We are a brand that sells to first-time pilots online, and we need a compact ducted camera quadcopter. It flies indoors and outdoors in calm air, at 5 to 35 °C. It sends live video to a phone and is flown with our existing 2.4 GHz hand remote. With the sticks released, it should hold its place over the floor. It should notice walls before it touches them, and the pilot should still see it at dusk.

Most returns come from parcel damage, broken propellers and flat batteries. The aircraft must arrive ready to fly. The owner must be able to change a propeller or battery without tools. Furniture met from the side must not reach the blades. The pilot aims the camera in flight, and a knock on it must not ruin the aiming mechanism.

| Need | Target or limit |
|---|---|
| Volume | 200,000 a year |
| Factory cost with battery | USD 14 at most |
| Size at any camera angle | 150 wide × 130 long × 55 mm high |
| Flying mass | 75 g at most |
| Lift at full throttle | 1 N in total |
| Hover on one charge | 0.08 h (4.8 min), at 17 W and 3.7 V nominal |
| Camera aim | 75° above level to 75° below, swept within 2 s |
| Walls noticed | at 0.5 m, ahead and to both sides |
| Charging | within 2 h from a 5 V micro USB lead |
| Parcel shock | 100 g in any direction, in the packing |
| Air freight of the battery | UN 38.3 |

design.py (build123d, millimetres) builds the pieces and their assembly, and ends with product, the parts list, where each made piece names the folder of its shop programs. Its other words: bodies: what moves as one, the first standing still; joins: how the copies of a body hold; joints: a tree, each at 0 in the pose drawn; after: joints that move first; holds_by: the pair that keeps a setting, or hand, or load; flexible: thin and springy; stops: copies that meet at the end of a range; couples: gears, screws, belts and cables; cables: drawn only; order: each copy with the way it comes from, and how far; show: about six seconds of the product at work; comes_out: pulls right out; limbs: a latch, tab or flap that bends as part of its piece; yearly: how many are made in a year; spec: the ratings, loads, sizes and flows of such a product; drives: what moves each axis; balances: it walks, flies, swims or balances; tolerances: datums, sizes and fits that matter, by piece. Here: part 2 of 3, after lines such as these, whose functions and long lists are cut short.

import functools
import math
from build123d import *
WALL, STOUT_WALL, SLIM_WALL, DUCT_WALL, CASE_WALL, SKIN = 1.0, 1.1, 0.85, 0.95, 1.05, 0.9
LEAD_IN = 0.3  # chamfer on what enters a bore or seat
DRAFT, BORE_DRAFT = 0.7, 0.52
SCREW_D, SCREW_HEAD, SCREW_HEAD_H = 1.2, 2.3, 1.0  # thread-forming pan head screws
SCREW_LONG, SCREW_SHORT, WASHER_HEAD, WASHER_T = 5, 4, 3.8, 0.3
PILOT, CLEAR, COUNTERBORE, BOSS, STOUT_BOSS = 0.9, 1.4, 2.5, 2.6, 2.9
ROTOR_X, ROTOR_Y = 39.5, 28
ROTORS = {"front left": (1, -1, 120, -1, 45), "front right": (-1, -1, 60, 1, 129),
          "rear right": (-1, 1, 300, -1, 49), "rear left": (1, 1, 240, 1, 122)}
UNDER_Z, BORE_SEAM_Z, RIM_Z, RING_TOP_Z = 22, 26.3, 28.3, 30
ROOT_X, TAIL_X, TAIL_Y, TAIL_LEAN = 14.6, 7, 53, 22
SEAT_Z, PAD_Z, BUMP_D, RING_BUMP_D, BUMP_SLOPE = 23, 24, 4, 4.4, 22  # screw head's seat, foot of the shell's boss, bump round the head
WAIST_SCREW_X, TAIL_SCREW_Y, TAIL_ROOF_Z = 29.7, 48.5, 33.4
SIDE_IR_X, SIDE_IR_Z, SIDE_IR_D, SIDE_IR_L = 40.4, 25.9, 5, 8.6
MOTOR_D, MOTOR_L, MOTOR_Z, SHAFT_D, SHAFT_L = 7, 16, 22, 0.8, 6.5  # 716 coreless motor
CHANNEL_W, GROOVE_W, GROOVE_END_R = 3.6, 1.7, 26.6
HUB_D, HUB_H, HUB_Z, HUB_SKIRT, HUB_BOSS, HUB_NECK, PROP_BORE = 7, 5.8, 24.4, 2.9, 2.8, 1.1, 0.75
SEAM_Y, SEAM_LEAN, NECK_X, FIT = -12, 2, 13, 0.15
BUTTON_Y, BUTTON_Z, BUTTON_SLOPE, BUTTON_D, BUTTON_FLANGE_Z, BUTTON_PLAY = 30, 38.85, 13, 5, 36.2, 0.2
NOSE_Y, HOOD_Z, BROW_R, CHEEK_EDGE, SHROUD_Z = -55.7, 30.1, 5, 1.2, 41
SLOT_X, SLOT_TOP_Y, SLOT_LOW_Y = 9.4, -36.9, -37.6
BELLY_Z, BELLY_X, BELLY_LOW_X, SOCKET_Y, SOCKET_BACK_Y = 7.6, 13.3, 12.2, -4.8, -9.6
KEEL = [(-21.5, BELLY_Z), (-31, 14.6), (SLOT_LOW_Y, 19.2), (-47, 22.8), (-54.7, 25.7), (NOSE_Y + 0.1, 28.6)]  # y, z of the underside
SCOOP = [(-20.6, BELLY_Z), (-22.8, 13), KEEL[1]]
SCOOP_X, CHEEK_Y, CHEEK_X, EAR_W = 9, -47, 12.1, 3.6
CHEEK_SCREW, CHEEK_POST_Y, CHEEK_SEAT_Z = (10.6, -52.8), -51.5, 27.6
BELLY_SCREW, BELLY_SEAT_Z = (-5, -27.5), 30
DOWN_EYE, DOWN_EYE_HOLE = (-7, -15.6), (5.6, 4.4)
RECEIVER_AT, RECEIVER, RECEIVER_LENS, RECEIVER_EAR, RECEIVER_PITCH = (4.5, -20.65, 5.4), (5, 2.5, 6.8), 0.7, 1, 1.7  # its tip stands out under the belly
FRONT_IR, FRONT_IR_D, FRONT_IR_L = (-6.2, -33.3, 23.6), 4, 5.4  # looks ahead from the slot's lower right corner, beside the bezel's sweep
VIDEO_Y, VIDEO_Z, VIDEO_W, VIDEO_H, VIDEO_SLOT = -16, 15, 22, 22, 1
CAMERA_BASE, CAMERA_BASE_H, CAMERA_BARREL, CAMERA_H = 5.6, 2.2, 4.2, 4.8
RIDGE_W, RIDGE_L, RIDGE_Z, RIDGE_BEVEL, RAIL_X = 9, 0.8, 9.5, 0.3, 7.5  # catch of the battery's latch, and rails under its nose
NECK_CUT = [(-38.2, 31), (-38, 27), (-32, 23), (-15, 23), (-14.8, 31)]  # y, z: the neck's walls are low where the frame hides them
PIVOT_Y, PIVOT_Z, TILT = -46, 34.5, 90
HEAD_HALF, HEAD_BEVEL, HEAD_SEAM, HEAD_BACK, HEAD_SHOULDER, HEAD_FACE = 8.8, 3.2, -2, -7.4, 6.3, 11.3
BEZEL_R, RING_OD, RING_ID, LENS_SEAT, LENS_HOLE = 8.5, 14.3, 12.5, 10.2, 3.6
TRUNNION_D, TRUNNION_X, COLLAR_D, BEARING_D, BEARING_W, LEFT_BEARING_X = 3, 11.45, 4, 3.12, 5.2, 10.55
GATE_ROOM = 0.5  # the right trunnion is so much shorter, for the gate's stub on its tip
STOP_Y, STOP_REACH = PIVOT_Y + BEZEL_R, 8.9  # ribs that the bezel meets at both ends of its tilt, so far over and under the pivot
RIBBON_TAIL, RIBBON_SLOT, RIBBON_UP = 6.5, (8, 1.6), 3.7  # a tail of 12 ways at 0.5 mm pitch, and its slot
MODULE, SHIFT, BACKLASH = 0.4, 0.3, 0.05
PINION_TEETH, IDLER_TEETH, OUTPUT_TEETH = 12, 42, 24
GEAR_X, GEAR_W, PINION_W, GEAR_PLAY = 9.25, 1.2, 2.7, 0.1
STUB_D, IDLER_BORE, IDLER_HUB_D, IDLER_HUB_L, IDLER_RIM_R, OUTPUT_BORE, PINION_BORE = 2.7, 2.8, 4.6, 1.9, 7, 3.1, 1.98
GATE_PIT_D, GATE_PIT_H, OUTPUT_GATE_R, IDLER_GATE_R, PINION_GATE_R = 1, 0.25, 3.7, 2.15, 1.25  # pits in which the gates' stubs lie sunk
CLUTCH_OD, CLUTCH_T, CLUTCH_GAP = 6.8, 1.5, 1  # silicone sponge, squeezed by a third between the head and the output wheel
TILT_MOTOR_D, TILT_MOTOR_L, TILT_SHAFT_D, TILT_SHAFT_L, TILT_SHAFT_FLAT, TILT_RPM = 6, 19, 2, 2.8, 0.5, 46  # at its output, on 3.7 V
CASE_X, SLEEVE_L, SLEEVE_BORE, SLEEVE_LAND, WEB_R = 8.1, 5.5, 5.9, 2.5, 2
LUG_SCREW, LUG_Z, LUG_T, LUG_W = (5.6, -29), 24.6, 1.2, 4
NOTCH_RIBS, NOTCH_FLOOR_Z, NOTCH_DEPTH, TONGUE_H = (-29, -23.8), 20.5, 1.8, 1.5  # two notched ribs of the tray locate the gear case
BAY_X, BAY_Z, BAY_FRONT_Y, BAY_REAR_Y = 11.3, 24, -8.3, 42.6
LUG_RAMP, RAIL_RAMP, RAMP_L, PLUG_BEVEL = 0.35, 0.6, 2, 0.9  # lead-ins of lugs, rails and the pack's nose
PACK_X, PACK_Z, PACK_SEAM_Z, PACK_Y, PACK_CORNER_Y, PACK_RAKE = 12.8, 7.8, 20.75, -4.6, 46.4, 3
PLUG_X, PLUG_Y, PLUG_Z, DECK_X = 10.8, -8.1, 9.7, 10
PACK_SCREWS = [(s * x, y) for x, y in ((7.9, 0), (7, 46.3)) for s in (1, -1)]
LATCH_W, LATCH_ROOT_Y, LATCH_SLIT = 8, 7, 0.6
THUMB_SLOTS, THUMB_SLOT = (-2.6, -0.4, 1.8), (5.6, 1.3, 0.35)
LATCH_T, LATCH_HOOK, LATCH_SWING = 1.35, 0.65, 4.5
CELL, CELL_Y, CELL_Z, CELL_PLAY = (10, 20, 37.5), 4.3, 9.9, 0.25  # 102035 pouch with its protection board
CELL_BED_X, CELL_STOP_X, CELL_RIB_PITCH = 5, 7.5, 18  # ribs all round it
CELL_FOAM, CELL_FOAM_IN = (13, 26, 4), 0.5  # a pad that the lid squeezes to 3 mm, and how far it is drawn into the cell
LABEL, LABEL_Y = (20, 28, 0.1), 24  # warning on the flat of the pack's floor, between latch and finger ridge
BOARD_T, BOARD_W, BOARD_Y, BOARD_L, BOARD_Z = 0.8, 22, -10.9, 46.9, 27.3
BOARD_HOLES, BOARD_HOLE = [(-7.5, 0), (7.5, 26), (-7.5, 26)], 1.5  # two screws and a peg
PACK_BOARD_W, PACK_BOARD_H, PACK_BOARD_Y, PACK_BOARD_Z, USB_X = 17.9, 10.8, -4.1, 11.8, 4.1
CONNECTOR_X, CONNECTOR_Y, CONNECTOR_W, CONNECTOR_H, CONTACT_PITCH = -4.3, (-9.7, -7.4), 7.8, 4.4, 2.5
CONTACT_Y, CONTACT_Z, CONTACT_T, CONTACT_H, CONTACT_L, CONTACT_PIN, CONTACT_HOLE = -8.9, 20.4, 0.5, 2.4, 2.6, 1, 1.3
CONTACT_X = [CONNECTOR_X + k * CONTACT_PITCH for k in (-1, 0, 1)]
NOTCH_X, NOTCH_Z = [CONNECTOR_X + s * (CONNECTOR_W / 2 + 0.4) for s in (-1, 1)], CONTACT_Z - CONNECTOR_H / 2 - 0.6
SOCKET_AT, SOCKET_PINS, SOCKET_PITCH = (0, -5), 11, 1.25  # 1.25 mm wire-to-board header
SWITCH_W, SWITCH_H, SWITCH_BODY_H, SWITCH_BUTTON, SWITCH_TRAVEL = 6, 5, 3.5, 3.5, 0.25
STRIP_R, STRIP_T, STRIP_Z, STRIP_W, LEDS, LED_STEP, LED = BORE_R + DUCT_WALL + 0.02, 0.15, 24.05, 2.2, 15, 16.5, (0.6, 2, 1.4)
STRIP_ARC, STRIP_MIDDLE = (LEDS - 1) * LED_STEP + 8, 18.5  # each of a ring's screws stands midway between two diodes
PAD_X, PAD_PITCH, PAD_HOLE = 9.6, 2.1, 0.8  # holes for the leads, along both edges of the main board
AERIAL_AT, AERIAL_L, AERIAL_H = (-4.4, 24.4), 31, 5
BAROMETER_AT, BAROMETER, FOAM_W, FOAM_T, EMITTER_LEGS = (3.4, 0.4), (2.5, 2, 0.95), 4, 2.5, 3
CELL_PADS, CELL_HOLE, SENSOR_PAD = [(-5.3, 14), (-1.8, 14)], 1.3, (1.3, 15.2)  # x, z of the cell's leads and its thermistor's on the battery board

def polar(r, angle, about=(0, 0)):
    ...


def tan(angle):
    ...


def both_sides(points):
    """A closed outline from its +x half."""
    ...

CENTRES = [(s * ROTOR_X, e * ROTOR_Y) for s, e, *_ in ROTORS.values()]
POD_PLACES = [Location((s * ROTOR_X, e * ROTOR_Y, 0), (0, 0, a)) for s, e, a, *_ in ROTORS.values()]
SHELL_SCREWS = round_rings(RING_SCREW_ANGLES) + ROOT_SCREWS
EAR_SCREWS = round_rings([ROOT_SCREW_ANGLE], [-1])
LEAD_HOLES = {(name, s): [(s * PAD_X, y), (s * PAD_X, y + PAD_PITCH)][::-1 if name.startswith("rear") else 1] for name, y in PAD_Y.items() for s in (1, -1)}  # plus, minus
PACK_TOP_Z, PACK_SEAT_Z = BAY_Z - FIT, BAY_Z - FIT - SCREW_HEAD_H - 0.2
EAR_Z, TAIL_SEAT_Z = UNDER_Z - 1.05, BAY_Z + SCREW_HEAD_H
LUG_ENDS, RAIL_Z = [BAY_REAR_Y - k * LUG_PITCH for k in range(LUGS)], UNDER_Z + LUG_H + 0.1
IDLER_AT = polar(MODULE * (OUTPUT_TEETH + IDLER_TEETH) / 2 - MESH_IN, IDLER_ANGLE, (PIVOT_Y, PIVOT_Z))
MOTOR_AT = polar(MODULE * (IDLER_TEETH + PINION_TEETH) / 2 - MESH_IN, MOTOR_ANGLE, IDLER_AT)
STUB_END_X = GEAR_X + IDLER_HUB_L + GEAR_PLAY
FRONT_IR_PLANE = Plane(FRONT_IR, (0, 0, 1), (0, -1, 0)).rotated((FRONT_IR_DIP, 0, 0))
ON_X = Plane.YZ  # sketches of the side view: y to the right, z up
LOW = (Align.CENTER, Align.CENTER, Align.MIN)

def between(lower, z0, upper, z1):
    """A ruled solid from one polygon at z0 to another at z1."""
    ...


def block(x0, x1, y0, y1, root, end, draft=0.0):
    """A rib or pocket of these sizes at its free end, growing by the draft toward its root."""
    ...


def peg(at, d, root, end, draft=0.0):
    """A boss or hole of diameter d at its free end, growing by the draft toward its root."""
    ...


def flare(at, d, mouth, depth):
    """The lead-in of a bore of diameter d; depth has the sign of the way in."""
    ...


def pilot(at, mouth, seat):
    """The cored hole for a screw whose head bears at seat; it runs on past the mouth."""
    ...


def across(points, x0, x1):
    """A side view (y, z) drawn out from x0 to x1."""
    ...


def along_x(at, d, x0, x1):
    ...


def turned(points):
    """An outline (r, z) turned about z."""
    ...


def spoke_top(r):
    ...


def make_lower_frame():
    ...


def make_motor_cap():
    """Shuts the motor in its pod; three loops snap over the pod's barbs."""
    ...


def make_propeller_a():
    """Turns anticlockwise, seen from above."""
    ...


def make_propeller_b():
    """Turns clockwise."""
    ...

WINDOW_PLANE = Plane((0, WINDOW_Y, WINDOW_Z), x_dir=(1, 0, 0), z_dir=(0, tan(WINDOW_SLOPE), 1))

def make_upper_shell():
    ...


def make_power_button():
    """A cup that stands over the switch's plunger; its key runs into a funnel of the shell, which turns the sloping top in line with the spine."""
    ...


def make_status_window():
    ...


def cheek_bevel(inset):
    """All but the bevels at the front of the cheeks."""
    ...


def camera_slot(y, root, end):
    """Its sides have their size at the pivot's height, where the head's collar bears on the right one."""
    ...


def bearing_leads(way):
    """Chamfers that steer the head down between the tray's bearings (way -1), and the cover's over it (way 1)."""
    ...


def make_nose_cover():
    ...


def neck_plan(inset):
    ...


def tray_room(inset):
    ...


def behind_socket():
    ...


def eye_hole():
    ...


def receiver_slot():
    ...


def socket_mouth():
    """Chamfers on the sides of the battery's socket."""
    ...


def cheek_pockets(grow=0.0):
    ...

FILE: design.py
def make_belly_tray():
    ledge, floor = UNDER_Z - 0.05, BELLY_Z + CASE_WALL
    with BuildPart() as tray:
        with BuildSketch(Plane.XZ.offset(-SOCKET_Y)) as section:
            Polygon(*both_sides([(BELLY_LOW_X, BELLY_Z), (BELLY_X, ledge)]), align=None)
            fillet(section.vertices().group_by(Axis.Y)[0], 1.2)
        extrude(amount=SOCKET_Y - NOSE_Y)
        add(between(neck_plan(0), ledge, neck_plan(0.1), HOOD_Z) & block(-20, 20, -60, SEAM_Y - FIT, 0, 40))
        add(across([(SOCKET_Y + 1, BELLY_Z - 1), (KEEL[0][0] + 1.36, BELLY_Z - 1), *KEEL[1:], (NOSE_Y + 0.1, HOOD_Z + 1), (SOCKET_Y + 1, HOOD_Z + 1)], -20, 20), mode=Mode.INTERSECT)
        add(across([(SCOOP[0][0] + 0.4, BELLY_Z - 1), *SCOOP[1:], (SCOOP[2][0], BELLY_Z - 1)], -20, 20) & block(-SCOOP_X, SCOOP_X, -40, 0, BELLY_Z - 2, 15, 5), mode=Mode.SUBTRACT)
        for x, y in EAR_SCREWS:
            with BuildSketch(Plane.XY.offset(EAR_Z)):
                SlotCenterPoint((x - math.copysign(1.6, x), y), (x, y), EAR_W)
            extrude(amount=UNDER_Z - EAR_Z)
        add(between(cheek_bevel(-0.2), BELLY_Z - 1, cheek_bevel(0.1), HOOD_Z + 1), mode=Mode.INTERSECT)
        add(behind_socket(), mode=Mode.SUBTRACT)
        add([tray_room(CASE_WALL), across(NECK_CUT, -20, 20)], mode=Mode.SUBTRACT)
        inside = [block(-14, 14, SOCKET_BACK_Y - 0.15 - CASE_WALL, SOCKET_BACK_Y - 0.15, BELLY_Z, ledge, BORE_DRAFT),
                  peg(BELLY_SCREW, BUMP_D + 0.3, BELLY_Z, BELLY_SEAT_Z + 1, DRAFT), peg(LUG_SCREW, BOSS, BELLY_Z, LUG_Z, DRAFT),
                  *[block(x, 14, y - WALL / 2, y + WALL / 2, BELLY_Z, NOTCH_FLOOR_Z + NOTCH_DEPTH, DRAFT) for x, y in zip((LUG_SCREW[0], CASE_X - 1.3), NOTCH_RIBS)],
                  block(-SLOT_X + 1, -14, PIVOT_Y - BEARING_W / 2, PIVOT_Y + BEARING_W / 2, 20, HOOD_Z - 0.1, DRAFT),
                  block(LEFT_BEARING_X + 0.05, 14, PIVOT_Y - BEARING_W / 2, PIVOT_Y + BEARING_W / 2, 20, HOOD_Z - 0.1, BORE_DRAFT),
                  block(-STOUT_WALL / 2, STOUT_WALL / 2, STOP_Y, LUG_SCREW[1], BELLY_Z, PIVOT_Z - STOP_REACH, DRAFT)  # the tilt's lower stop
                  & across([(STOP_Y, BELLY_Z), (STOP_Y, PIVOT_Z - STOP_REACH), (STOP_Y + 1.5, PIVOT_Z - STOP_REACH), (LUG_SCREW[1], 17), (LUG_SCREW[1], BELLY_Z)], -2, 2),
                  block(FRONT_IR[0] - FRONT_IR_D / 2 - WALL, FRONT_IR[0] + FRONT_IR_D / 2 + WALL, FRONT_IR[1] - 2.4, FRONT_IR[1] - 0.8,  # the front emitter's cradle
                        BELLY_Z, FRONT_IR[2] - 1.2, DRAFT),
                  block(RECEIVER_AT[0] - RECEIVER[0] / 2 - STOUT_WALL, RECEIVER_AT[0] + RECEIVER[0] / 2 + STOUT_WALL, RECEIVER_AT[1] - RECEIVER[1] / 2,  # the receiver's pocket
                        RECEIVER_AT[1] + RECEIVER[1] / 2 + STOUT_WALL + 0.05, BELLY_Z, RECEIVER_AT[2] + RECEIVER[2] - RECEIVER_EAR, DRAFT)]
        for s in (1, -1):
            inside += [across([(SOCKET_BACK_Y - 0.5, BELLY_Z), (SOCKET_Y - 0.3, BELLY_Z), (SOCKET_Y - 0.3, floor), (SOCKET_Y - 0.3 - RAMP_L, PLUG_Z - FIT), (SOCKET_BACK_Y - 0.5, PLUG_Z - FIT)],
                              s * RAIL_X, s * (RAIL_X + STOUT_WALL)),
                       block(s * (SLOT_X - 1), s * 14, NOSE_Y, CHEEK_POST_Y + 1.1, 20, HOOD_Z),
                       block(s * (VIDEO_W / 2 - 1), s * 14, VIDEO_Y - 1.4, VIDEO_Y + 1.4, BELLY_Z, VIDEO_Z + 3, DRAFT)]
        add([feature & tray_room(WALL / 2) for feature in inside])
        add([block(x, math.copysign(TRUNNION_X + 0.05, x), PIVOT_Y - BEARING_W / 2 + 0.05, PIVOT_Y + BEARING_W / 2 - 0.05, HOOD_Z - 0.2, PIVOT_Z, BORE_DRAFT)
             for x in (1 - SLOT_X, LEFT_BEARING_X + 0.03)])  # lower halves of the head's bearings
        add(block(CASE_X - 0.03, CASE_X + WALL + 0.03, NOTCH_RIBS[0] - 1, NOTCH_RIBS[1] + 1, NOTCH_FLOOR_Z + NOTCH_DEPTH + 0.1, NOTCH_FLOOR_Z, 1), mode=Mode.SUBTRACT)
        add(Solid.make_cylinder(FRONT_IR_D / 2 + 0.05, FRONT_IR_L, FRONT_IR_PLANE), mode=Mode.SUBTRACT)
        add(block(-VIDEO_W / 2 - 0.1, VIDEO_W / 2 + 0.1, VIDEO_Y - VIDEO_SLOT / 2, VIDEO_Y + VIDEO_SLOT / 2, VIDEO_Z, VIDEO_Z + 4), mode=Mode.SUBTRACT)
        add(camera_slot(SLOT_LOW_Y, PIVOT_Z + 1, 18), mode=Mode.SUBTRACT)
        add([along_x((PIVOT_Y, PIVOT_Z), BEARING_D, -NECK_X, NECK_X), *bearing_leads(-1), *socket_mouth()], mode=Mode.SUBTRACT)
        add(across([(SOCKET_Y - RIDGE_L, floor - 0.1), (SOCKET_Y, floor - 0.1), (SOCKET_Y, RIDGE_Z - RIDGE_BEVEL), (SOCKET_Y - RIDGE_BEVEL, RIDGE_Z), (SOCKET_Y - RIDGE_L, RIDGE_Z)],
                   -RIDGE_W / 2, RIDGE_W / 2))  # the battery's latch drops behind it
        x, y = DOWN_EYE
        add([block(x - 2, x + 2, y + s * (CAMERA_BASE / 2 + 0.1), y + s * (CAMERA_BASE / 2 + 0.1 + STOUT_WALL), floor - 0.1, floor + 3, DRAFT) for s in (1, -1)])
        add([block(x + s * (CAMERA_BARREL / 2 + 0.1), end, y - 1.5, y + 1.5, floor - 0.1, BELLY_Z + CAMERA_H - CAMERA_BASE_H + 0.2) for s, end in ((1, x + 3.5), (-1, 0.7 - BELLY_LOW_X))])
        add([eye_hole(), receiver_slot(), *cheek_pockets()], mode=Mode.SUBTRACT)
        add(peg(BELLY_SCREW, COUNTERBORE, BELLY_Z, BELLY_SEAT_Z, DRAFT), mode=Mode.SUBTRACT)
        add([peg(at, CLEAR, 19, 33) for at in [BELLY_SCREW, CHEEK_SCREW, (-CHEEK_SCREW[0], CHEEK_SCREW[1]), *EAR_SCREWS]], mode=Mode.SUBTRACT)
        add([block(s * (SLOT_X - 1), s * CHEEK_SCREW[0], CHEEK_SCREW[1] - CLEAR / 2, CHEEK_SCREW[1] + CLEAR / 2, 26, 31) for s in (1, -1)], mode=Mode.SUBTRACT)  # forks round the cheeks' screws
        add(pilot(LUG_SCREW, LUG_Z, LUG_Z + LUG_T), mode=Mode.SUBTRACT)
    return tray.part


# ---------------------------------------------------------------- Camera head
def octagon(inset, short=0.0):
    half, flat = HEAD_HALF - inset, HEAD_HALF - HEAD_BEVEL - inset * tan(22.5)
    return both_sides([(flat, short - half), (half, short - flat), (half, flat - short), (flat, half - short)])


def head_front_body(inset=0.0):
    with BuildPart() as body:
        add(between(octagon(inset), HEAD_SEAM - inset, octagon(inset), 0))
        add(between(octagon(inset), 0, octagon(inset + HEAD_FACE * tan(DRAFT)), HEAD_FACE))
        face = [(BEZEL_R - 0.7, HEAD_FACE), (0, HEAD_FACE)] if not inset else [(0, LENS_SEAT - inset)]
        add(turned([(0, -4), (12, -4), (12, HEAD_SHOULDER - 1.4 - inset), (BEZEL_R - inset, HEAD_SHOULDER + 2 - inset * 0.4),
                    (BEZEL_R - inset - 0.05, HEAD_FACE - 0.7 if not inset else LENS_SEAT - inset), *face]), mode=Mode.INTERSECT)
    return body.part


def clutch_seat(play):
    """The left wall of the front half runs on past the seam, so that the clutch washer bears on one unbroken face."""
    return along_x((0, 0), CLUTCH_OD + 0.6 + 2 * play, HEAD_HALF - CASE_WALL - 2 * play, HEAD_HALF + play)


def make_head_front():
    with BuildPart() as head:
        add(head_front_body())
        add(along_x((0, 0), TRUNNION_D, GATE_ROOM - TRUNNION_X, TRUNNION_X))
        chamfer([e for e in head.edges().filter_by(GeomType.CIRCLE) if abs(e.arc_center.X) > TRUNNION_X - GATE_ROOM - 0.01], 0.15)
        add(along_x((0, 0), COLLAR_D, -SLOT_X, 0) & block(-10, 10, -3, 3, HEAD_SEAM + 0.05, 3))  # the clutch presses this collar on the right cheek
        add(head_front_body(CASE_WALL), mode=Mode.SUBTRACT)
        add(clutch_seat(0))
        add(peg((0, 0), CAMERA_BARREL + 2 * CASE_WALL + 0.1, LENS_SEAT - 0.5, LENS_SEAT - CAMERA_H + CAMERA_BASE_H))
        add([peg((0, 0), CAMERA_BARREL + 0.1, 0, HEAD_FACE), peg((0, 0), RING_OD + 0.1, LENS_SEAT, HEAD_FACE + 1)], mode=Mode.SUBTRACT)
        add(block(3.5, RING_OD / 2 + 0.3, -1.3, 1.3, LENS_SEAT + 0.15, LENS_SEAT - 0.15), mode=Mode.SUBTRACT)  # room for the gate marks of ring and plate
    return head.part


def head_rear_body(inset=0.0):
    knee = HEAD_BACK + 1.6 + inset * 0.4
    with BuildPart() as body:
        add(between(octagon(inset), HEAD_SEAM, octagon(inset + 0.06), knee))
        add(between(octagon(inset + 0.06), knee, octagon(inset + 0.8, 1 - inset * 0.4), HEAD_BACK + inset))
    return body.part


def make_head_rear():
    with BuildPart() as head:
        add(head_rear_body())
        add(head_rear_body(CASE_WALL), mode=Mode.SUBTRACT)
        for s in (1, -1):  # tongues that locate it in the front half
            add(block(-3, 3, s * (HEAD_HALF - CASE_WALL - 0.1), s * (HEAD_HALF - 2 * CASE_WALL - 0.1), HEAD_BACK + 0.6, HEAD_SEAM + 1.5, BORE_DRAFT))
            add(block(-3, 3, s * (HEAD_HALF - CASE_WALL + 0.1), s * (HEAD_HALF - CASE_WALL - 0.5), HEAD_BACK + 1.9, HEAD_SEAM))
        add(block(-RIBBON_SLOT[0] / 2, RIBBON_SLOT[0] / 2, RIBBON_UP - RIBBON_SLOT[1] / 2, RIBBON_UP + RIBBON_SLOT[1] / 2, HEAD_BACK - 1, HEAD_SEAM), mode=Mode.SUBTRACT)
        add(clutch_seat(0.1), mode=Mode.SUBTRACT)
    return head.part


def make_lens_ring():
    with BuildPart() as ring:
        with BuildSketch():
            Circle(RING_OD / 2)
            Circle(RING_ID / 2, mode=Mode.SUBTRACT)
        extrude(amount=HEAD_FACE - LENS_SEAT + 0.1)
        chamfer(ring.faces().sort_by(Axis.Z)[-1].edges(), 0.15)
    return ring.part


def make_lens_plate():
    with BuildPart() as plate:
        Cylinder(RING_ID / 2 - 0.05, STOUT_WALL, align=LOW)
        with Locations((0, 0, STOUT_WALL)):
            CounterSinkHole(LENS_HOLE / 2, LENS_HOLE / 2 + 0.4)
    return plate.part


# ---------------------------------------------------------------- Tilt drive
def gear_face(teeth, shift):
    """An involute wheel at 20 degrees, with a tooth on +x."""
    pitch = MODULE * teeth / 2
    base, tip, root = pitch * math.cos(math.radians(20)), pitch + MODULE * (1 + shift), pitch - MODULE * (1.25 - shift)
    involute = lambda r: math.degrees(math.tan(a := math.acos(min(base / r, 1))) - a)
    half = lambda r: math.degrees((MODULE * (math.pi / 2 + 2 * shift * tan(20)) - BACKLASH) / (2 * pitch)) + involute(pitch) - involute(r)
    start = max(base, root + 0.03)
    radii = (start, (start + tip) / 2, tip - 0.03)
    edges = []
    for k in range(teeth):
        up, down = [[polar(r, 360 * k / teeth + s * half(r)) for r in radii] for s in (-1, 1)]
        feet = [polar(root, 360 * (k + n) / teeth + s * half(start)) for n, s in ((0, -1), (0, 1), (1, -1))]
        edges += [Edge.make_line(feet[0], up[0]), Edge.make_three_point_arc(*up), Edge.make_line(up[2], down[2]),
                  Edge.make_three_point_arc(*down[::-1]), Edge.make_line(down[0], feet[1]), Edge.make_line(feet[1], feet[2])]
    return Face(Wire(edges))


def gate_pit(r, face, way=-1):
    """way: the sign of the way into the face."""
    return peg((r, 0), GATE_PIT_D, face - way * 0.1, face + way * GATE_PIT_H, 10)


def make_motor_pinion():
    """Pressed on the gear motor's shaft, which turns it by a flat. It reaches nearly to the nose cover, which keeps it in mesh."""
    with BuildPart() as pinion:
        extrude(gear_face(PINION_TEETH, SHIFT), amount=PINION_W, dir=(0, 0, 1))
        Hole(PINION_BORE / 2)
        add(block(TILT_SHAFT_FLAT, TILT_SHAFT_D / 2 + 0.2, -1, 1, 0, PINION_W))
        add([flare((0, 0), TILT_SHAFT_D, 0, 0.2), gate_pit(PINION_GATE_R, PINION_W)], mode=Mode.SUBTRACT)
    return pinion.part


def make_idler_gear():
    with BuildPart() as gear:
        extrude(gear_face(IDLER_TEETH, -SHIFT), amount=GEAR_W, dir=(0, 0, 1))
        Cylinder(IDLER_HUB_D / 2, IDLER_HUB_L, align=LOW)
        Hole(IDLER_BORE / 2)
        add(turned([(IDLER_HUB_D / 2, GEAR_W), (IDLER_HUB_D / 2 + 0.2, SLIM_WALL), (IDLER_RIM_R - 0.2, SLIM_WALL), (IDLER_RIM_R, GEAR_W)]), mode=Mode.SUBTRACT)
        add([flare((0, 0), IDLER_BORE, 0, 0.15), gate_pit(IDLER_GATE_R, 0, 1)], mode=Mode.SUBTRACT)
    return gear.part


def make_output_wheel():
    """Free on the left trunnion: the clutch washer in its dish turns the head, and slips at a stop or under a knock."""
    face, dish = LEFT_BEARING_X - GEAR_X, HEAD_HALF + CLUTCH_GAP - GEAR_X
    with BuildPart() as wheel:
        extrude(gear_face(OUTPUT_TEETH, SHIFT), amount=GEAR_W, dir=(0, 0, 1))
        Cylinder(MODULE * (OUTPUT_TEETH / 2 - 1.1), face, align=LOW)  # runs on the left cheek
        Hole(OUTPUT_BORE / 2)
        add([peg((0, 0), CLUTCH_OD + 0.1, -0.1, dish, 10), gate_pit(OUTPUT_GATE_R, face)], mode=Mode.SUBTRACT)
    return wheel.part


def make_clutch_washer():
    """Drawn at its free thickness; one face is self-adhesive."""
    with BuildPart() as washer:
        with BuildSketch():
            Circle(CLUTCH_OD / 2)
            Circle(OUTPUT_BORE / 2, mode=Mode.SUBTRACT)
        extrude(amount=CLUTCH_T)
    return washer.part


def make_gear_case():
    """Holds the gear motor and the idler's stub. Built with its own z along the aircraft's x, like the gears."""
    outer, (front, rear) = CASE_X + WALL, NOTCH_RIBS
    with BuildPart() as case:
        with BuildSketch(Plane.XY.offset(CASE_X)):
            Polygon((front - WEB_R, NOTCH_FLOOR_Z), (rear + WEB_R, NOTCH_FLOOR_Z), polar(TILT_MOTOR_D / 2, 0, MOTOR_AT), polar(TILT_MOTOR_D / 2, 110, MOTOR_AT),
                    polar(WEB_R - 0.1, 110, IDLER_AT), polar(WEB_R - 0.1, 200, IDLER_AT), align=None)
            tongue = [(rear - WALL / 2 - 0.05, NOTCH_FLOOR_Z + 0.1), (front + WALL / 2 + 0.05, NOTCH_FLOOR_Z + 0.1), (front + WALL / 2 + 0.05, NOTCH_FLOOR_Z - TONGUE_H + 2 * LEAD_IN),
                      (front + WALL / 2 + LEAD_IN, NOTCH_FLOOR_Z - TONGUE_H), (rear - WALL / 2 - LEAD_IN, NOTCH_FLOOR_Z - TONGUE_H), (rear - WALL / 2 - 0.05, NOTCH_FLOOR_Z - TONGUE_H + 2 * LEAD_IN)]
            Polygon(*tongue, align=None)  # enters between the tray's two ribs
            with Locations(MOTOR_AT):
                Circle(TILT_MOTOR_D / 2 + SLIM_WALL + 0.15)
            with Locations(IDLER_AT):
                Circle(WEB_R)
        extrude(amount=WALL)
        add(peg(MOTOR_AT, TILT_MOTOR_D + 2 * SLIM_WALL, CASE_X, CASE_X - SLEEVE_L, DRAFT))
        add(turned([(0, outer), (WEB_R - 0.1, outer), (WEB_R - 0.1, GEAR_X - 0.05), (STUB_D / 2, GEAR_X - 0.05), (STUB_D / 2, STUB_END_X - 0.15),
                    (STUB_D / 2 - 0.15, STUB_END_X), (0, STUB_END_X)]).translate((*IDLER_AT, 0)))
        add(block(LUG_SCREW[1] - LUG_W / 2, LUG_SCREW[1] + LUG_W / 2, LUG_Z, LUG_Z + LUG_T, CASE_X + 0.5, LUG_SCREW[0] - 1.2))
        with BuildSketch(Plane.XZ.offset(-LUG_Z)):  # the foot is a fork round its screw
            SlotCenterPoint((LUG_SCREW[1], LUG_SCREW[0] - 1), (LUG_SCREW[1], LUG_SCREW[0]), CLEAR)
        extrude(amount=2, both=True, mode=Mode.SUBTRACT)
        add([peg(MOTOR_AT, SLEEVE_BORE, CASE_X - SLEEVE_L, CASE_X), peg(MOTOR_AT, TILT_MOTOR_D + 0.04, CASE_X - SLEEVE_L - 1, CASE_X - SLEEVE_LAND, DRAFT),
             flare(MOTOR_AT, TILT_MOTOR_D + 0.1, CASE_X - SLEEVE_L, 0.2), peg(MOTOR_AT, TILT_SHAFT_D + 0.6, 0, STUB_END_X), peg(IDLER_AT, PILOT, 0, STUB_END_X + 1)], mode=Mode.SUBTRACT)
    return case.part


# ---------------------------------------------------------------- Battery
def pack_plan(inset, rake=0.0):
    return both_sides([(PACK_X - inset, PACK_Y + inset), (PACK_X - inset, PACK_CORNER_Y - inset * 0.5 - rake), (TAIL_X - 0.4 - inset * 0.5, TAIL_Y - 0.6 - inset - rake)])


def plug_plan(inset, back=0.0):
    """The pack's nose, with lead-ins at its corners."""
    x, y, bevel = PLUG_X - inset, PLUG_Y + inset + back, PLUG_BEVEL - inset * 0.6
    return [(x - bevel, y), (x, y + bevel)]


def tub_body(inset=0.0):
    lean, top = (PACK_SEAM_Z - PACK_Z) * tan(1), PACK_SEAM_Z + inset
    nose = lambda more, back=0.0: both_sides([*plug_plan(inset + more, back), (PLUG_X - inset - more, PACK_Y + 2)])
    chin, draft = PLUG_Z + inset * 0.6 + PLUG_BEVEL, (PACK_SEAM_Z - PLUG_Z) * tan(DRAFT)
    with BuildPart() as body:
        add(between(pack_plan(inset + lean, PACK_RAKE), PACK_Z + inset, pack_plan(inset), top))
        fillet([e for e in body.edges() if e.center().Z < PACK_Z + inset + 0.1 and e.center().Y > 0], 1.7 - inset)
        add([between(nose(draft), chin, nose(0), top), between(nose(draft, (chin - PLUG_Z - inset) * 0.7), PLUG_Z + inset, nose(draft), chin)])
    return body.part


def latch_opening(low, high):
    return block(-LATCH_W / 2 - LATCH_SLIT, LATCH_W / 2 + LATCH_SLIT, PLUG_Y + WALL + 0.15, LATCH_ROOT_Y, low, high)


def latch_profile():
    ridge, foot, step, back = RIDGE_Z, SOCKET_Y - RIDGE_L - 0.04, PACK_Y + 0.2, PACK_Z + LATCH_T
    return [(LATCH_ROOT_Y + 0.5, PACK_Z), (step, PACK_Z), (step, ridge + 0.1), (foot, ridge + 0.1), (foot, ridge - LATCH_HOOK), (foot - 0.2, ridge - LATCH_HOOK),
            (foot - 0.2 - LATCH_HOOK, ridge), (foot - 0.2 - LATCH_HOOK, ridge + 1), (step + WALL, ridge + 1), (step + WALL + 0.1, back), (LATCH_ROOT_Y + 0.5, back)]


def make_battery_tub():
    board_back, board_side = PACK_BOARD_Y + BOARD_T + 0.12, PACK_BOARD_W / 2 + 0.2
    front, rear, middle, rib_top = CELL_Y - CELL_PLAY, CELL_Y + CELL[2] + CELL_PLAY, CELL_Y + CELL[2] / 2, CELL_Z + CELL[0] - 1
    with BuildPart() as tub:
        add(tub_body())
        add(tub_body(SKIN), mode=Mode.SUBTRACT)
        inside = [peg(at, BOSS, PACK_Z, PACK_SEAM_Z, DRAFT) for at in PACK_SCREWS]
        inside += [block(-CELL_BED_X - 0.1, CELL_BED_X + 0.1, LATCH_ROOT_Y, LATCH_ROOT_Y + 2.5, PACK_Z, PACK_Z + LATCH_T + 0.25)]  # the latch's root
        for s in (1, -1):  # beds under the cell, walls at its ends and ribs at its sides; seats and guides for the board
            inside += [block(s * CELL_BED_X, s * (CELL_BED_X + SKIN), front - 0.3, rear + 0.3, PACK_Z, CELL_Z),
                       *[block(s * CELL_STOP_X, s * PACK_X, y, y + way * SKIN, PACK_Z, rib_top, BORE_DRAFT) for y, way in ((front, -1), (rear, 1))],
                       *[block(s * (CELL[1] / 2 + CELL_PLAY), s * PACK_X, y - SKIN / 2, y + SKIN / 2, PACK_Z, rib_top, BORE_DRAFT) for y in (middle - CELL_RIB_PITCH / 2, middle + CELL_RIB_PITCH / 2)],
                       block(s * (board_side - 1.2), s * PLUG_X, PACK_BOARD_Y - 0.5, board_back + 0.5, PACK_Z, PACK_BOARD_Z),
                       block(s * (board_side - 0.8), s * (PLUG_X - 0.6), PACK_BOARD_Y - 0.12 - SKIN, board_back + SKIN, PACK_Z, PACK_SEAM_Z, BORE_DRAFT)]
        add([feature & tub_body(WALL / 2) for feature in inside])
        add(block(-PACK_BOARD_W / 2 - 0.1, PACK_BOARD_W / 2 + 0.1, PACK_BOARD_Y - 0.04, PACK_BOARD_Y + BOARD_T + 0.04, PACK_SEAM_Z + 0.1, PACK_BOARD_Z, BORE_DRAFT), mode=Mode.SUBTRACT)
        add(latch_opening(PACK_Z - 1, PACK_BOARD_Z), mode=Mode.SUBTRACT)
        add(across(latch_profile(), -LATCH_W / 2, LATCH_W / 2))
        add([block(-THUMB_SLOT[0] / 2, THUMB_SLOT[0] / 2, y - THUMB_SLOT[1] / 2, y + THUMB_SLOT[1] / 2, PACK_Z - 0.1, PACK_Z + THUMB_SLOT[2], 10) for y in THUMB_SLOTS], mode=Mode.SUBTRACT)
        add(block(-LATCH_W / 2 - LATCH_SLIT, LATCH_W / 2 + LATCH_SLIT, LATCH_ROOT_Y - 0.01, LATCH_ROOT_Y + LATCH_SLIT, PACK_Z - 0.1, PACK_Z + 0.25), mode=Mode.SUBTRACT)
        add(block(-7, 7, PACK_CORNER_Y - 5, PACK_CORNER_Y - 3.8, PACK_Z + 0.1, PACK_Z - 0.6, 15))  # finger ridge
        add(contact_notch(), mode=Mode.SUBTRACT)
        add([pilot(at, PACK_SEAM_Z, PACK_SEAT_Z) for at in PACK_SCREWS], mode=Mode.SUBTRACT)
    return tub.part


def contact_notch():
    return block(*NOTCH_X, PLUG_Y - 1, PLUG_Y + WALL + 0.5, PACK_SEAM_Z + 1, NOTCH_Z, DRAFT)


def lid_deck(inset=0.0):
    """The raised middle of the lid, which runs in the bay, and its full-width tail."""
    tail = pack_plan(inset)
    plan = both_sides([(DECK_X - inset - LEAD_IN, PLUG_Y + inset), (DECK_X - inset, PLUG_Y + inset + LEAD_IN), (DECK_X - inset, BAY_REAR_Y + 1.2 + inset),
                       (PACK_X - inset, BAY_REAR_Y + 1.2 + inset), *tail[1:3]])
    return between(plan, PACK_SEAM_Z - inset, plan, PACK_TOP_Z - inset * 0.95)


def pack_rail(side):
    """Runs on the bay's lugs; its front end is tapered from the side and from below."""
    start, end, edge = PLUG_Y + LEAD_IN, BAY_REAR_Y + 1.5, BAY_X - FIT
    plan = [(side * x, y) for x, y in ((DECK_X - 0.2, start), (DECK_X, start), (edge, start + RAMP_L), (edge, end), (DECK_X - 0.2, end))]
    return between(plan, RAIL_Z, plan, PACK_TOP_Z) & across([(start, RAIL_Z + RAIL_RAMP), (start + RAMP_L + 1, RAIL_Z), (end, RAIL_Z), (end, BAY_Z), (start, BAY_Z)], -20, 20)


def make_battery_lid():
    with BuildPart() as lid:
        with BuildSketch(Plane.XY.offset(PACK_SEAM_Z)):
            Polygon(*both_sides([*plug_plan(0), (PLUG_X, PACK_Y), *pack_plan(0)[:3]]), align=None)
        extrude(amount=WALL)
        add([lid_deck(), pack_rail(1), pack_rail(-1)])
        add(lid_deck(WALL), mode=Mode.SUBTRACT)
        add([peg(at, BUMP_D, PACK_TOP_Z - 0.5, PACK_SEAM_Z) for at in PACK_SCREWS])
        add([peg(at, COUNTERBORE, BAY_Z, PACK_SEAT_Z) for at in PACK_SCREWS] + [peg(at, CLEAR, BAY_Z, PACK_SEAM_Z - 1) for at in PACK_SCREWS], mode=Mode.SUBTRACT)
        add(block(*NOTCH_X, PLUG_Y - 1, PLUG_Y + WALL + 0.1, PACK_SEAM_Z - 1, BAY_Z), mode=Mode.SUBTRACT)
        add(block(USB_X - 4.2, USB_X + 4.2, PACK_BOARD_Y - 3, PACK_BOARD_Y + 0.3, PACK_SEAM_Z + 1, BAY_Z), mode=Mode.SUBTRACT)  # micro USB B charging socket
    return lid.part


def make_cell_foam():
    """Holds the cell down, and gives as it swells. Drawn at its free thickness, into both faces that squeeze it."""
    with BuildPart() as foam:
        with BuildSketch():
            RectangleRounded(*CELL_FOAM[:2], 1)
        extrude(amount=CELL_FOAM[2])
    return foam.part


def on_pack_board(x, z):
    return x, z - PACK_BOARD_Z - PACK_BOARD_H / 2

def make_battery_board():
    """Charger, 0.4 A. Its parts face forward, into the hollow of the pack's nose."""
    with BuildPart() as board:
        with BuildSketch():
            RectangleRounded(PACK_BOARD_W, PACK_BOARD_H, 0.5)
            with Locations(*[on_pack_board(*at) for at in CELL_PADS]):
                Circle(CELL_HOLE / 2, mode=Mode.SUBTRACT)
            with Locations(*[on_pack_board(x, CONTACT_Z) for x in CONTACT_X]):
                Circle(CONTACT_HOLE / 2, mode=Mode.SUBTRACT)
            with Locations(on_pack_board(*SENSOR_PAD)):
                Circle(PAD_HOLE / 2, mode=Mode.SUBTRACT)
        extrude(amount=BOARD_T)
    return board.part


# ---------------------------------------------------------------- Main board
def make_main_board():
    with BuildPart() as board:
        with BuildSketch():
            with Locations((0, BOARD_Y + BOARD_L / 2)):
                RectangleRounded(BOARD_W, BOARD_L, 1)
            with Locations(*BOARD_HOLES):
                Circle(BOARD_HOLE / 2, mode=Mode.SUBTRACT)
            with Locations(*[(x, CONTACT_Y) for x in CONTACT_X]):
                Circle(CONTACT_HOLE / 2, mode=Mode.SUBTRACT)
            with Locations(AERIAL_AT, *[at for pair in LEAD_HOLES.values() for at in pair]):
                Circle(PAD_HOLE / 2, mode=Mode.SUBTRACT)
        extrude(amount=BOARD_T)
    return board.part


def make_barometer_foam():
    with BuildPart() as foam:
        with BuildSketch():
            RectangleRounded(FOAM_W, FOAM_W, 1)
        extrude(amount=FOAM_T)
    return foam.part


# ---------------------------------------------------------------- Bought parts
def make_screw(length, washer=False):
    with BuildPart() as screw:
        add(turned([(0, -length), (0.1, -length), (SCREW_D / 2, 0.96 - length), (SCREW_D / 2, 0), (SCREW_HEAD / 2, 0), (SCREW_HEAD / 2, 0.58), (0.75, SCREW_HEAD_H), (0, SCREW_HEAD_H)]))
        if washer:
            add(peg((0, 0), WASHER_HEAD, 0, WASHER_T))
        with PolarLocations(0, 2, angular_range=180):
            add(block(-0.4, 0.4, -0.12, 0.12, SCREW_HEAD_H + 0.1, 0.4, 8), mode=Mode.SUBTRACT)
    return screw.part


def make_motor_can(d, length, shaft):
    with BuildPart() as can:
        add(peg((0, 0), d, 0, -length))
        chamfer(can.edges().filter_by(GeomType.CIRCLE), 0.2)
        add(peg((0, 0), shaft * 2.4, 0, 0.1 * d - 0.2))
        add(peg((0, 0), shaft + 0.06, 1, 1 - length), mode=Mode.SUBTRACT)
    return can.part


def make_motor_shaft(d, length, inside):
    with BuildPart() as shaft:
        add(peg((0, 0), d, 1.05 - inside, length))
        chamfer(shaft.faces().sort_by(Axis.Z)[-1].edges(), 0.1)
    return shaft.part


def make_tilt_motor():
    with BuildPart() as motor:
        add(peg((0, 0), TILT_MOTOR_D, 0, -TILT_MOTOR_L))
        chamfer(motor.edges().filter_by(GeomType.CIRCLE), 0.2)
        add(peg((0, 0), TILT_SHAFT_D + 0.06, 1, -SLEEVE_L), mode=Mode.SUBTRACT)
    return motor.part


def make_tilt_shaft():
    with BuildPart() as shaft:
        add(make_motor_shaft(TILT_SHAFT_D, TILT_SHAFT_L, SLEEVE_L + 1))
        add(block(TILT_SHAFT_FLAT, TILT_SHAFT_D, -TILT_SHAFT_D, TILT_SHAFT_D, GEAR_X - CASE_X - GEAR_PLAY / 2, TILT_SHAFT_L + 1), mode=Mode.SUBTRACT)
    return shaft.part


def make_bay_contact():
    """A blade of the bay connector, with its solder pin."""
    low, high, tip, back = CONTACT_Z - CONTACT_H / 2, CONTACT_Z + CONTACT_H / 2, CONNECTOR_Y[1] + CONTACT_L, CONTACT_Y - CONTACT_PIN / 2
    with BuildPart() as contact:
        with BuildSketch(ON_X) as outline:
            Polygon((back, low), (tip, low), (tip, high), (back + CONTACT_PIN, high), (back + CONTACT_PIN, BOARD_Z + BOARD_T + 0.8), (back, BOARD_Z + BOARD_T + 0.8), align=None)
            fillet(outline.vertices().group_by(Axis.X)[-1], 0.9)
        extrude(amount=CONTACT_T / 2, both=True)
    return contact.part


def make_bay_connector():
    """The blades' housing hangs under the main board; the frame's window locates it, and the tray's wall backs it."""
    with BuildPart() as housing:
        add(block(CONNECTOR_X - CONNECTOR_W / 2, CONNECTOR_X + CONNECTOR_W / 2, *CONNECTOR_Y, BOARD_Z, CONTACT_Z - CONNECTOR_H / 2))
        chamfer(housing.faces().sort_by(Axis.Z)[0].edges(), LEAD_IN)
        add([Location((x, 0, 0)) * make_bay_contact() for x in CONTACT_X], mode=Mode.SUBTRACT)
    return housing.part


def make_battery_socket():
    """Each pole is a sprung fork, sunk in a slot of its own behind a funnel; the forks are drawn as bumps in the slots."""
    face, low, high = CONNECTOR_Y[1] + 0.1, CONTACT_Z - CONTACT_H / 2 - 0.3, CONTACT_Z + CONTACT_H / 2 + 0.3
    with BuildPart() as socket:
        add(block(CONNECTOR_X - CONNECTOR_W / 2, CONNECTOR_X + CONNECTOR_W / 2, face, PACK_BOARD_Y, CONTACT_Z - CONNECTOR_H / 2, CONTACT_Z + CONNECTOR_H / 2))
        add([block(x - CONTACT_PIN / 2, x + CONTACT_PIN / 2, PACK_BOARD_Y - 0.1, PACK_BOARD_Y + BOARD_T + 0.8, CONTACT_Z - CONTACT_T / 2, CONTACT_Z + CONTACT_T / 2) for x in CONTACT_X])
        slot = both_sides([(CONTACT_T / 2 + 0.65, face - 0.05), (CONTACT_T / 2 + 0.2, face + 0.5), (CONTACT_T / 2 + 0.2, face + 0.8), (CONTACT_T / 2, face + 1.3),
                           (CONTACT_T / 2, face + 1.6), (CONTACT_T / 2 + 0.2, face + 2), (CONTACT_T / 2 + 0.2, face + CONTACT_L + 0.2)])
        add([between(slot, low, slot, high).translate((x, 0, 0)) for x in CONTACT_X], mode=Mode.SUBTRACT)
    return socket.part


def make_emitter(d, length):
    """A 3 mm diode deep in a black sleeve that is shut behind, so that it shines only ahead."""
    with BuildPart() as led:
        add(peg((0, 0), d, 0, length))
        chamfer(led.edges().filter_by(GeomType.CIRCLE).sort_by(Axis.Z)[0], LEAD_IN)
        add(peg((0, 0), 3.1, length + 1, length - 1.8), mode=Mode.SUBTRACT)
        with Locations((0, 0, length - 1.8)):
            Sphere(1.5)
        add([block(s * 1, s * 1.5, -0.25, 0.25, 0.1, -EMITTER_LEGS) for s in (1, -1)])
    return led.part


def make_receiver():
    """Stands on its rounded tip with its lens toward -y; the ears of its shield rest on the tray."""
    (w, t, h), r = RECEIVER, 1.6
    with BuildPart() as receiver:
        Box(w, t, h, align=LOW)
        fillet(receiver.edges().filter_by(Axis.Y).group_by(Axis.Z)[0], 2)
        with Locations((0, r - t / 2 - RECEIVER_LENS, 2)):
            Sphere(r)
        add(block(-w / 2 - 0.6, w / 2 + 0.6, 0, t / 2, h - RECEIVER_EAR, h))
        add([block(k * RECEIVER_PITCH - 0.25, k * RECEIVER_PITCH + 0.25, 0.2, 0.6, h - 0.1, h + EMITTER_LEGS) for k in (-1, 0, 1)])
    return receiver.part


def make_light_strip():
    with BuildPart() as strip:
        with BuildSketch(Plane.XZ.rotated((0, 0, -STRIP_ARC / 2))):
            with Locations((STRIP_R, STRIP_Z)):
                Rectangle(STRIP_T, STRIP_W, align=Align.MIN)
        revolve(axis=Axis.Z, revolution_arc=STRIP_ARC)
        with Locations((0, 0, STRIP_Z + STRIP_W / 2)):
            with PolarLocations(STRIP_R + 0.1 + LED[0] / 2, LEDS, -(LEDS - 1) * LED_STEP / 2, LEDS * LED_STEP):
                Box(*LED)
    return strip.part


def make_camera():
    """Sensor and lens; the front of the lens lies on z = 0."""
    with BuildPart() as camera:
        add(block(-CAMERA_BASE / 2, CAMERA_BASE / 2, -CAMERA_BASE / 2, CAMERA_BASE / 2, -CAMERA_H, CAMERA_BASE_H - CAMERA_H))
        add(peg((0, 0), CAMERA_BARREL, 0, -CAMERA_H))
        add(peg((0, 0), 1.2, 0.1, -0.4, 45), mode=Mode.SUBTRACT)
    return camera.part


def make_barometer():
    with BuildPart() as chip:
        Box(*BAROMETER, align=LOW)
        with Locations((0.6, 0, BAROMETER[2])):
            Hole(0.15, 0.3)
    return chip.part


def make_video_module():
    with BuildPart() as module:
        add(block(-VIDEO_W / 2, VIDEO_W / 2, -BOARD_T / 2, BOARD_T / 2, 0, VIDEO_H))
        add([block(x - RIBBON_TAIL / 2 - 0.75, x + RIBBON_TAIL / 2 + 0.75, -BOARD_T / 2, -1.5, z, z + 3) for x, z in ((0, VIDEO_H - 4), (-5.8, 4))])  # ribbon sockets
        add([block(-3.5, 3.5, BOARD_T / 2, 1.3, 5, 12), block(4.8, 8.8, BOARD_T / 2, 1.5, 6, 11), block(-8, -5, BOARD_T / 2, 1.1, 8, 10.5),
             block(0, 5, -BOARD_T / 2, -1.2, 8, 13)])  # processor, memory, crystal, radio
    return module.part


def make_cell():
    with BuildPart() as cell:
        Box(CELL[1], CELL[2], CELL[0], align=(Align.CENTER, Align.MIN, Align.MIN))
        fillet(cell.edges().filter_by(Axis.Y), 1.5)
    return cell.part


def make_warning_label():
    """Printed below; its upper face is self-adhesive."""
    with BuildPart() as label:
        with BuildSketch():
            RectangleRounded(*LABEL[:2], 1)
        extrude(amount=LABEL[2])
    return label.part


SOCKET_L, SOCKET_W, SOCKET_H = (SOCKET_PINS - 1) * SOCKET_PITCH + 3, 3.2, 4.2


def plug_room(play):
    return [block(-SOCKET_L / 2 + 0.6 - play, SOCKET_L / 2 - 0.6 + play, -1.1 - play, 1.1 + play, 1, SOCKET_H + 0.5),
            block(-2 - play, 2 + play, 0, SOCKET_W / 2 + play, 2, SOCKET_H + 0.5)]


def make_nose_socket():
    with BuildPart() as socket:
        Box(SOCKET_L, SOCKET_W, SOCKET_H, align=LOW)
        add(plug_room(-0.015), mode=Mode.SUBTRACT)
    return socket.part


def make_nose_plug():
    with BuildPart() as plug:
        add(plug_room(0))
        add(block(-SOCKET_L / 2, SOCKET_L / 2, -1.1, SOCKET_W / 2, SOCKET_H + 0.05, SOCKET_H + 1))
    return plug.part


def make_switch_body():
    with BuildPart() as body:
        Box(SWITCH_W, SWITCH_W, SWITCH_BODY_H, align=LOW)
        with GridLocations(SWITCH_W + 1.3, 4.5, 2, 2):
            Box(1.7, 0.7, 0.3, align=LOW)
        add(peg((0, 0), SWITCH_BUTTON + 0.2, SWITCH_BODY_H + 1, SWITCH_BODY_H - 0.8 - SWITCH_TRAVEL), mode=Mode.SUBTRACT)
    return body.part


def make_switch_plunger():
    with BuildPart() as plunger:
        add(peg((0, 0), SWITCH_BUTTON, SWITCH_BODY_H - 0.8, SWITCH_H))
        chamfer(plunger.faces().sort_by(Axis.Z)[-1].edges(), 0.15)
    return plunger.part


# ---------------------------------------------------------------- Places
def meshing(at, teeth, other_at, other_teeth, other_turn):
    """The turn at which a wheel's gap faces the other's tooth."""
    way = math.degrees(math.atan2(at[1] - other_at[1], at[0] - other_at[0]))
    return way + 180 + (180 - (other_turn - way) * other_teeth) / teeth


def on_pin(at, x, turn=0.0):
    return ON_X.location * Location((*at, x), (0, 0, turn))


def from_below(at, z):
    return Location((*at, z), (180, 0, 0))


IDLER_TURN = meshing(IDLER_AT, IDLER_TEETH, (PIVOT_Y, PIVOT_Z), OUTPUT_TEETH, 0)
PINION_TURN = meshing(MOTOR_AT, PINION_TEETH, IDLER_AT, IDLER_TEETH, IDLER_TURN)
HEAD = Location((0, PIVOT_Y, PIVOT_Z), (90, 0, 0))
BOARD_TOP = BOARD_Z + BOARD_T
HERE = Location()

if __name__ == "__main__":
    screw, short_screw = make_screw(SCREW_LONG), make_screw(SCREW_SHORT)
    cap, strip, camera = make_motor_cap(), make_light_strip(), make_camera()
    can, shaft = make_motor_can(MOTOR_D, MOTOR_L, SHAFT_D), make_motor_shaft(SHAFT_D, SHAFT_L, MOTOR_L)
    prop_a, prop_b, contact, side_emitter = make_propeller_a(), make_propeller_b(), make_bay_contact(), make_emitter(SIDE_IR_D, SIDE_IR_L)
    assembly = Compound(children=[
        HERE * make_lower_frame(),  # Lower frame-1
        HERE * make_upper_shell(),  # Upper shell-1
        WINDOW_PLANE.location * make_status_window(),  # Status window-1
        HERE * make_power_button(),  # Power button-1
        *[Location((*at, MOTOR_Z)) * can for at in CENTRES],  # Rotor motor
        *[Location((*at, MOTOR_Z)) * shaft for at in CENTRES],  # Rotor motor shaft
        *[place * cap for place in POD_PLACES],  # Motor cap
        *[Location((s * ROTOR_X, e * ROTOR_Y, HUB_Z), (0, 0, turn)) * prop_a for s, e, _, hand, turn in ROTORS.values() if hand > 0],  # Propeller A
        *[Location((s * ROTOR_X, e * ROTOR_Y, HUB_Z), (0, 0, turn)) * prop_b for s, e, _, hand, turn in ROTORS.values() if hand < 0],  # Propeller B
        *[Location((s * ROTOR_X, e * ROTOR_Y, 0), (0, 0, 90 - s * (90 - e * STRIP_MIDDLE))) * strip for s, e, *_ in ROTORS.values()],  # Light strip
        *[Plane((s * SIDE_IR_X, 0, SIDE_IR_Z), (0, 1, 0), (s, 0, 0)).location * side_emitter for s in (1, -1)],  # Side emitter
        Location((0, 0, BOARD_Z)) * make_main_board(),  # Main board-1
        HERE * make_bay_connector(),  # Bay connector-1
        *[Location((x, 0, 0)) * contact for x in CONTACT_X],  # Bay contact
        Location((*SOCKET_AT, BOARD_TOP)) * make_nose_socket(),  # Nose socket-1
        Location((*SOCKET_AT, BOARD_TOP)) * make_nose_plug(),  # Nose plug-1
        Location((0, BUTTON_Y, BOARD_TOP)) * make_switch_body(),  # Power switch-1
        Location((0, BUTTON_Y, BOARD_TOP)) * make_switch_plunger(),  # Power switch plunger-1
        Location((*BAROMETER_AT, BOARD_TOP)) * make_barometer(),  # Barometer-1
        Location((*BAROMETER_AT, BOARD_TOP + BAROMETER[2])) * make_barometer_foam(),  # Barometer foam-1
        *[Location((*at, BOARD_TOP)) * short_screw for at in BOARD_HOLES[:2]],  # Board screw
        *[from_below(at, SEAT_Z) * short_screw for at in SHELL_SCREWS],  # Shell screw
        from_below((0, TAIL_SCREW_Y), TAIL_SEAT_Z) * short_screw,  # Shell screw
        *[from_below(at, EAR_Z) * screw for at in EAR_SCREWS],  # Ear screw
        HERE * make_belly_tray(),  # Belly tray-1
        HERE * make_nose_cover(),  # Nose cover-1
        *[from_below((s * CHEEK_SCREW[0], CHEEK_SCREW[1]), CHEEK_SEAT_Z) * screw for s in (1, -1)],  # Nose screw
        from_below(BELLY_SCREW, BELLY_SEAT_Z) * screw,  # Nose screw
        from_below(DOWN_EYE, BELLY_Z + 0.2) * camera,  # Down camera-1
        FRONT_IR_PLANE.location * make_emitter(FRONT_IR_D, FRONT_IR_L),  # Front emitter-1
        Location(RECEIVER_AT) * make_receiver(),  # Infrared receiver-1
        Location((0, VIDEO_Y, VIDEO_Z)) * make_video_module(),  # Video module-1
        HEAD * make_head_front(),  # Head front-1
        HEAD * make_head_rear(),  # Head rear-1
        HEAD * Location((0, 0, LENS_SEAT)) * make_lens_ring(),  # Lens ring-1
        HEAD * Location((0, 0, LENS_SEAT)) * make_lens_plate(),  # Lens plate-1
        HEAD * Location((0, 0, LENS_SEAT)) * camera,  # Front camera-1
        on_pin((PIVOT_Y, PIVOT_Z), HEAD_HALF + CLUTCH_GAP - CLUTCH_T) * make_clutch_washer(),  # Clutch washer-1
        on_pin((PIVOT_Y, PIVOT_Z), GEAR_X) * make_output_wheel(),  # Output wheel-1
        on_pin(IDLER_AT, GEAR_X, IDLER_TURN) * make_idler_gear(),  # Idler gear-1
        on_pin(IDLER_AT, STUB_END_X) * make_screw(SCREW_SHORT, washer=True),  # Idler screw-1
        on_pin(MOTOR_AT, GEAR_X - GEAR_PLAY / 2, PINION_TURN) * make_motor_pinion(),  # Motor pinion-1
        on_pin(MOTOR_AT, CASE_X) * make_tilt_motor(),  # Tilt motor-1
        on_pin(MOTOR_AT, CASE_X, PINION_TURN) * make_tilt_shaft(),  # Tilt motor shaft-1
        ON_X.location * make_gear_case(),  # Gear case-1
        Location((*LUG_SCREW, LUG_Z + LUG_T)) * screw,  # Gear screw-1
        HERE * make_battery_tub(),  # Battery tub-1
        HERE * make_battery_lid(),  # Battery lid-1
        Location((0, CELL_Y, CELL_Z)) * make_cell(),  # Battery cell-1
        Location((0, CELL_Y + CELL[2] / 2, CELL_Z + CELL[0] - CELL_FOAM_IN)) * make_cell_foam(),  # Cell foam-1
        Plane((0, PACK_BOARD_Y + BOARD_T, PACK_BOARD_Z + PACK_BOARD_H / 2), (1, 0, 0), (0, -1, 0)).location * make_battery_board(),  # Battery board-1
        HERE * make_battery_socket(),  # Battery socket-1
        *[Location((*at, PACK_SEAT_Z)) * screw for at in PACK_SCREWS],  # Battery screw
        Location((0, LABEL_Y, PACK_Z - LABEL[2])) * make_warning_label(),  # Warning label-1
    ])


# ---------------------------------------------------------------- Product
GREY, DARK, BLACK = "#a9adb4 plastic", "#3b3c40 plastic", "#18181a plastic"
ROTOR_MOTOR = "coreless motor 7 x 16, shaft 0.8, 3.7 V, 2.2 A, 19000 rpm a volt"
TILT_MOTOR = "planetary gear motor 6 x 19, 700:1, shaft 2 with a flat, 3.7 V, 0.05 A, 46 rpm, 0.02 N m"
BAY_CONNECTOR = "blade battery connector, 3 ways, 2.5 mm pitch, right angle, gold on nickel, 12 A"
SWITCH = "tactile switch 6 x 6 x 5, surface mount, 1.6 N"
CAMERA = {"bought": "camera module 1080p with lens, on a ribbon of 12 ways, 2.8 V", "material": "plastic and glass", "finish": "#55565c plastic", "grams": 0.2}
LONG, SHORT = [{"bought": f"TAPPING {SCREW_D}x{length}", "finish": "nickel"} for length in (SCREW_LONG, SCREW_SHORT)]


def made(name, material, finish, **more):
    return {name: {"folder": name.lower().replace(" ", "_"), "material": material, "finish": finish, **more}}


def copies(name, *numbers):
    return [f"{name}-{n}" for n in numbers or [1]]


def put(way, travel, *names):
    return {"put": [n if n[0] == "@" or n[-1].isdigit() else n + "-1" for n in names], "from": way, "travel": travel}


UP, DOWN, LEFT, RIGHT, AHEAD, BEHIND = [0, 0, 1], [0, 0, -1], [1, 0, 0], [-1, 0, 0], [0, -1, 0], [0, 1, 0]
FOUR = (1, 2, 3, 4)
PROPS = ["Propeller B-1", "Propeller A-1", "Propeller B-2", "Propeller A-2"]
TRAIN = [("camera tilt", "Output wheel-1", (PIVOT_Y, PIVOT_Z), None), ("idler", "Idler gear-1", IDLER_AT, -OUTPUT_TEETH / IDLER_TEETH),
         ("tilt rotor", "Motor pinion-1", MOTOR_AT, -IDLER_TEETH / PINION_TEETH)]


def spin(turns, tilt):
    return {**{f"{name} rotor": hand * 360 * turns for name, (_, _, _, hand, _) in ROTORS.items()}, "camera tilt": tilt}


MOTOR_WIRE, FINE_WIRE, CELL_WIRE, RIBBON_T, BEND = 0.6, 0.4, 1.3, 0.15, 3.2  # a bend's radius is so many diameters
WAIST_RUN_Z = 26.5  # the leads lie in the waists
NOSE_LOOP_Y, NOSE_LOOP_Z, NOSE_DRAW = 21, (35.4, 38.2), 55  # those of the nose lie in a loop under the spine, so that it draws right out while plugged in


def cable(d, colour, corners, body="frame", radius=0.0, moving=0):
    """A cable along these corners, rounded; its first points may ride on the camera head."""
    corners = [Vector(p) for p in corners]
    ways = [(b - a).normalized() for a, b in zip(corners, corners[1:])]
    points = [(corners[0], ways[0])]
    for corner, before, after in zip(corners[1:], ways, ways[1:]):
        setback = (radius or BEND * d) * tan(before.get_angle(after) / 2)
        points += [(corner - before * setback, before), (corner + after * setback, after)]
    points.append((corners[-1], ways[-1]))
    points = [(p, way) for k, (p, way) in enumerate(points) if not k or (p - points[k - 1][0]).length > 0.15]
    return {"d": d, "finish": f"{colour} plastic",
            "through": [["head" if k < moving else body, [round(v, 2) for v in p], [round(v, 3) for v in way]] for k, (p, way) in enumerate(points)]}


def to_board(hole, gate_y, height):
    """In under a saddle, over the board's edge and down into a hole."""
    return [(math.copysign(BOARD_W / 2 + 2.4, hole[0]), gate_y, BOARD_TOP + height), (*hole, BOARD_TOP + height), (*hole, BOARD_TOP - 0.4)]


def motor_leads(place, s, e, hand):
    """Up the pod's slot, along the groove under the channel spoke and through the waist."""
    slot, rise, turn = MOTOR_D / 2 + 0.45, GROOVE_END_R - 0.85, BEND * MOTOR_WIRE
    holes = LEAD_HOLES["rear motor" if e > 0 else "front motor", s]
    for k, (hole, colour) in enumerate(zip(holes, ("red", "blue") if hand < 0 else ("white", "black"))):
        low, groove = MOTOR_Z - MOTOR_L, lambda r: spoke_top(r) - WALL - 0.6
        side = [(slot - 2 * turn, low), (slot - 2 * turn, low - turn), (slot, low - turn), (slot, groove(slot)), (rise, groove(rise)), (rise, WAIST_RUN_Z + (0.7 - 0.7 * k) * (e > 0))]
        run = [(place * Location((r, -s * MOTOR_WIRE * (k - 0.5), z))).position for r, z in side]
        yield cable(MOTOR_WIRE, colour, run + ([(s * 19, 9.2 - k, WAIST_RUN_Z + 1.4 - 1.4 * k), *to_board(hole, 11.5 - k, 3.45 - 0.65 * k)] if e > 0 else
                                               [(s * 19, 2 * k - 3, WAIST_RUN_Z), *to_board(hole, hole[1] - 1, 2.6)]))
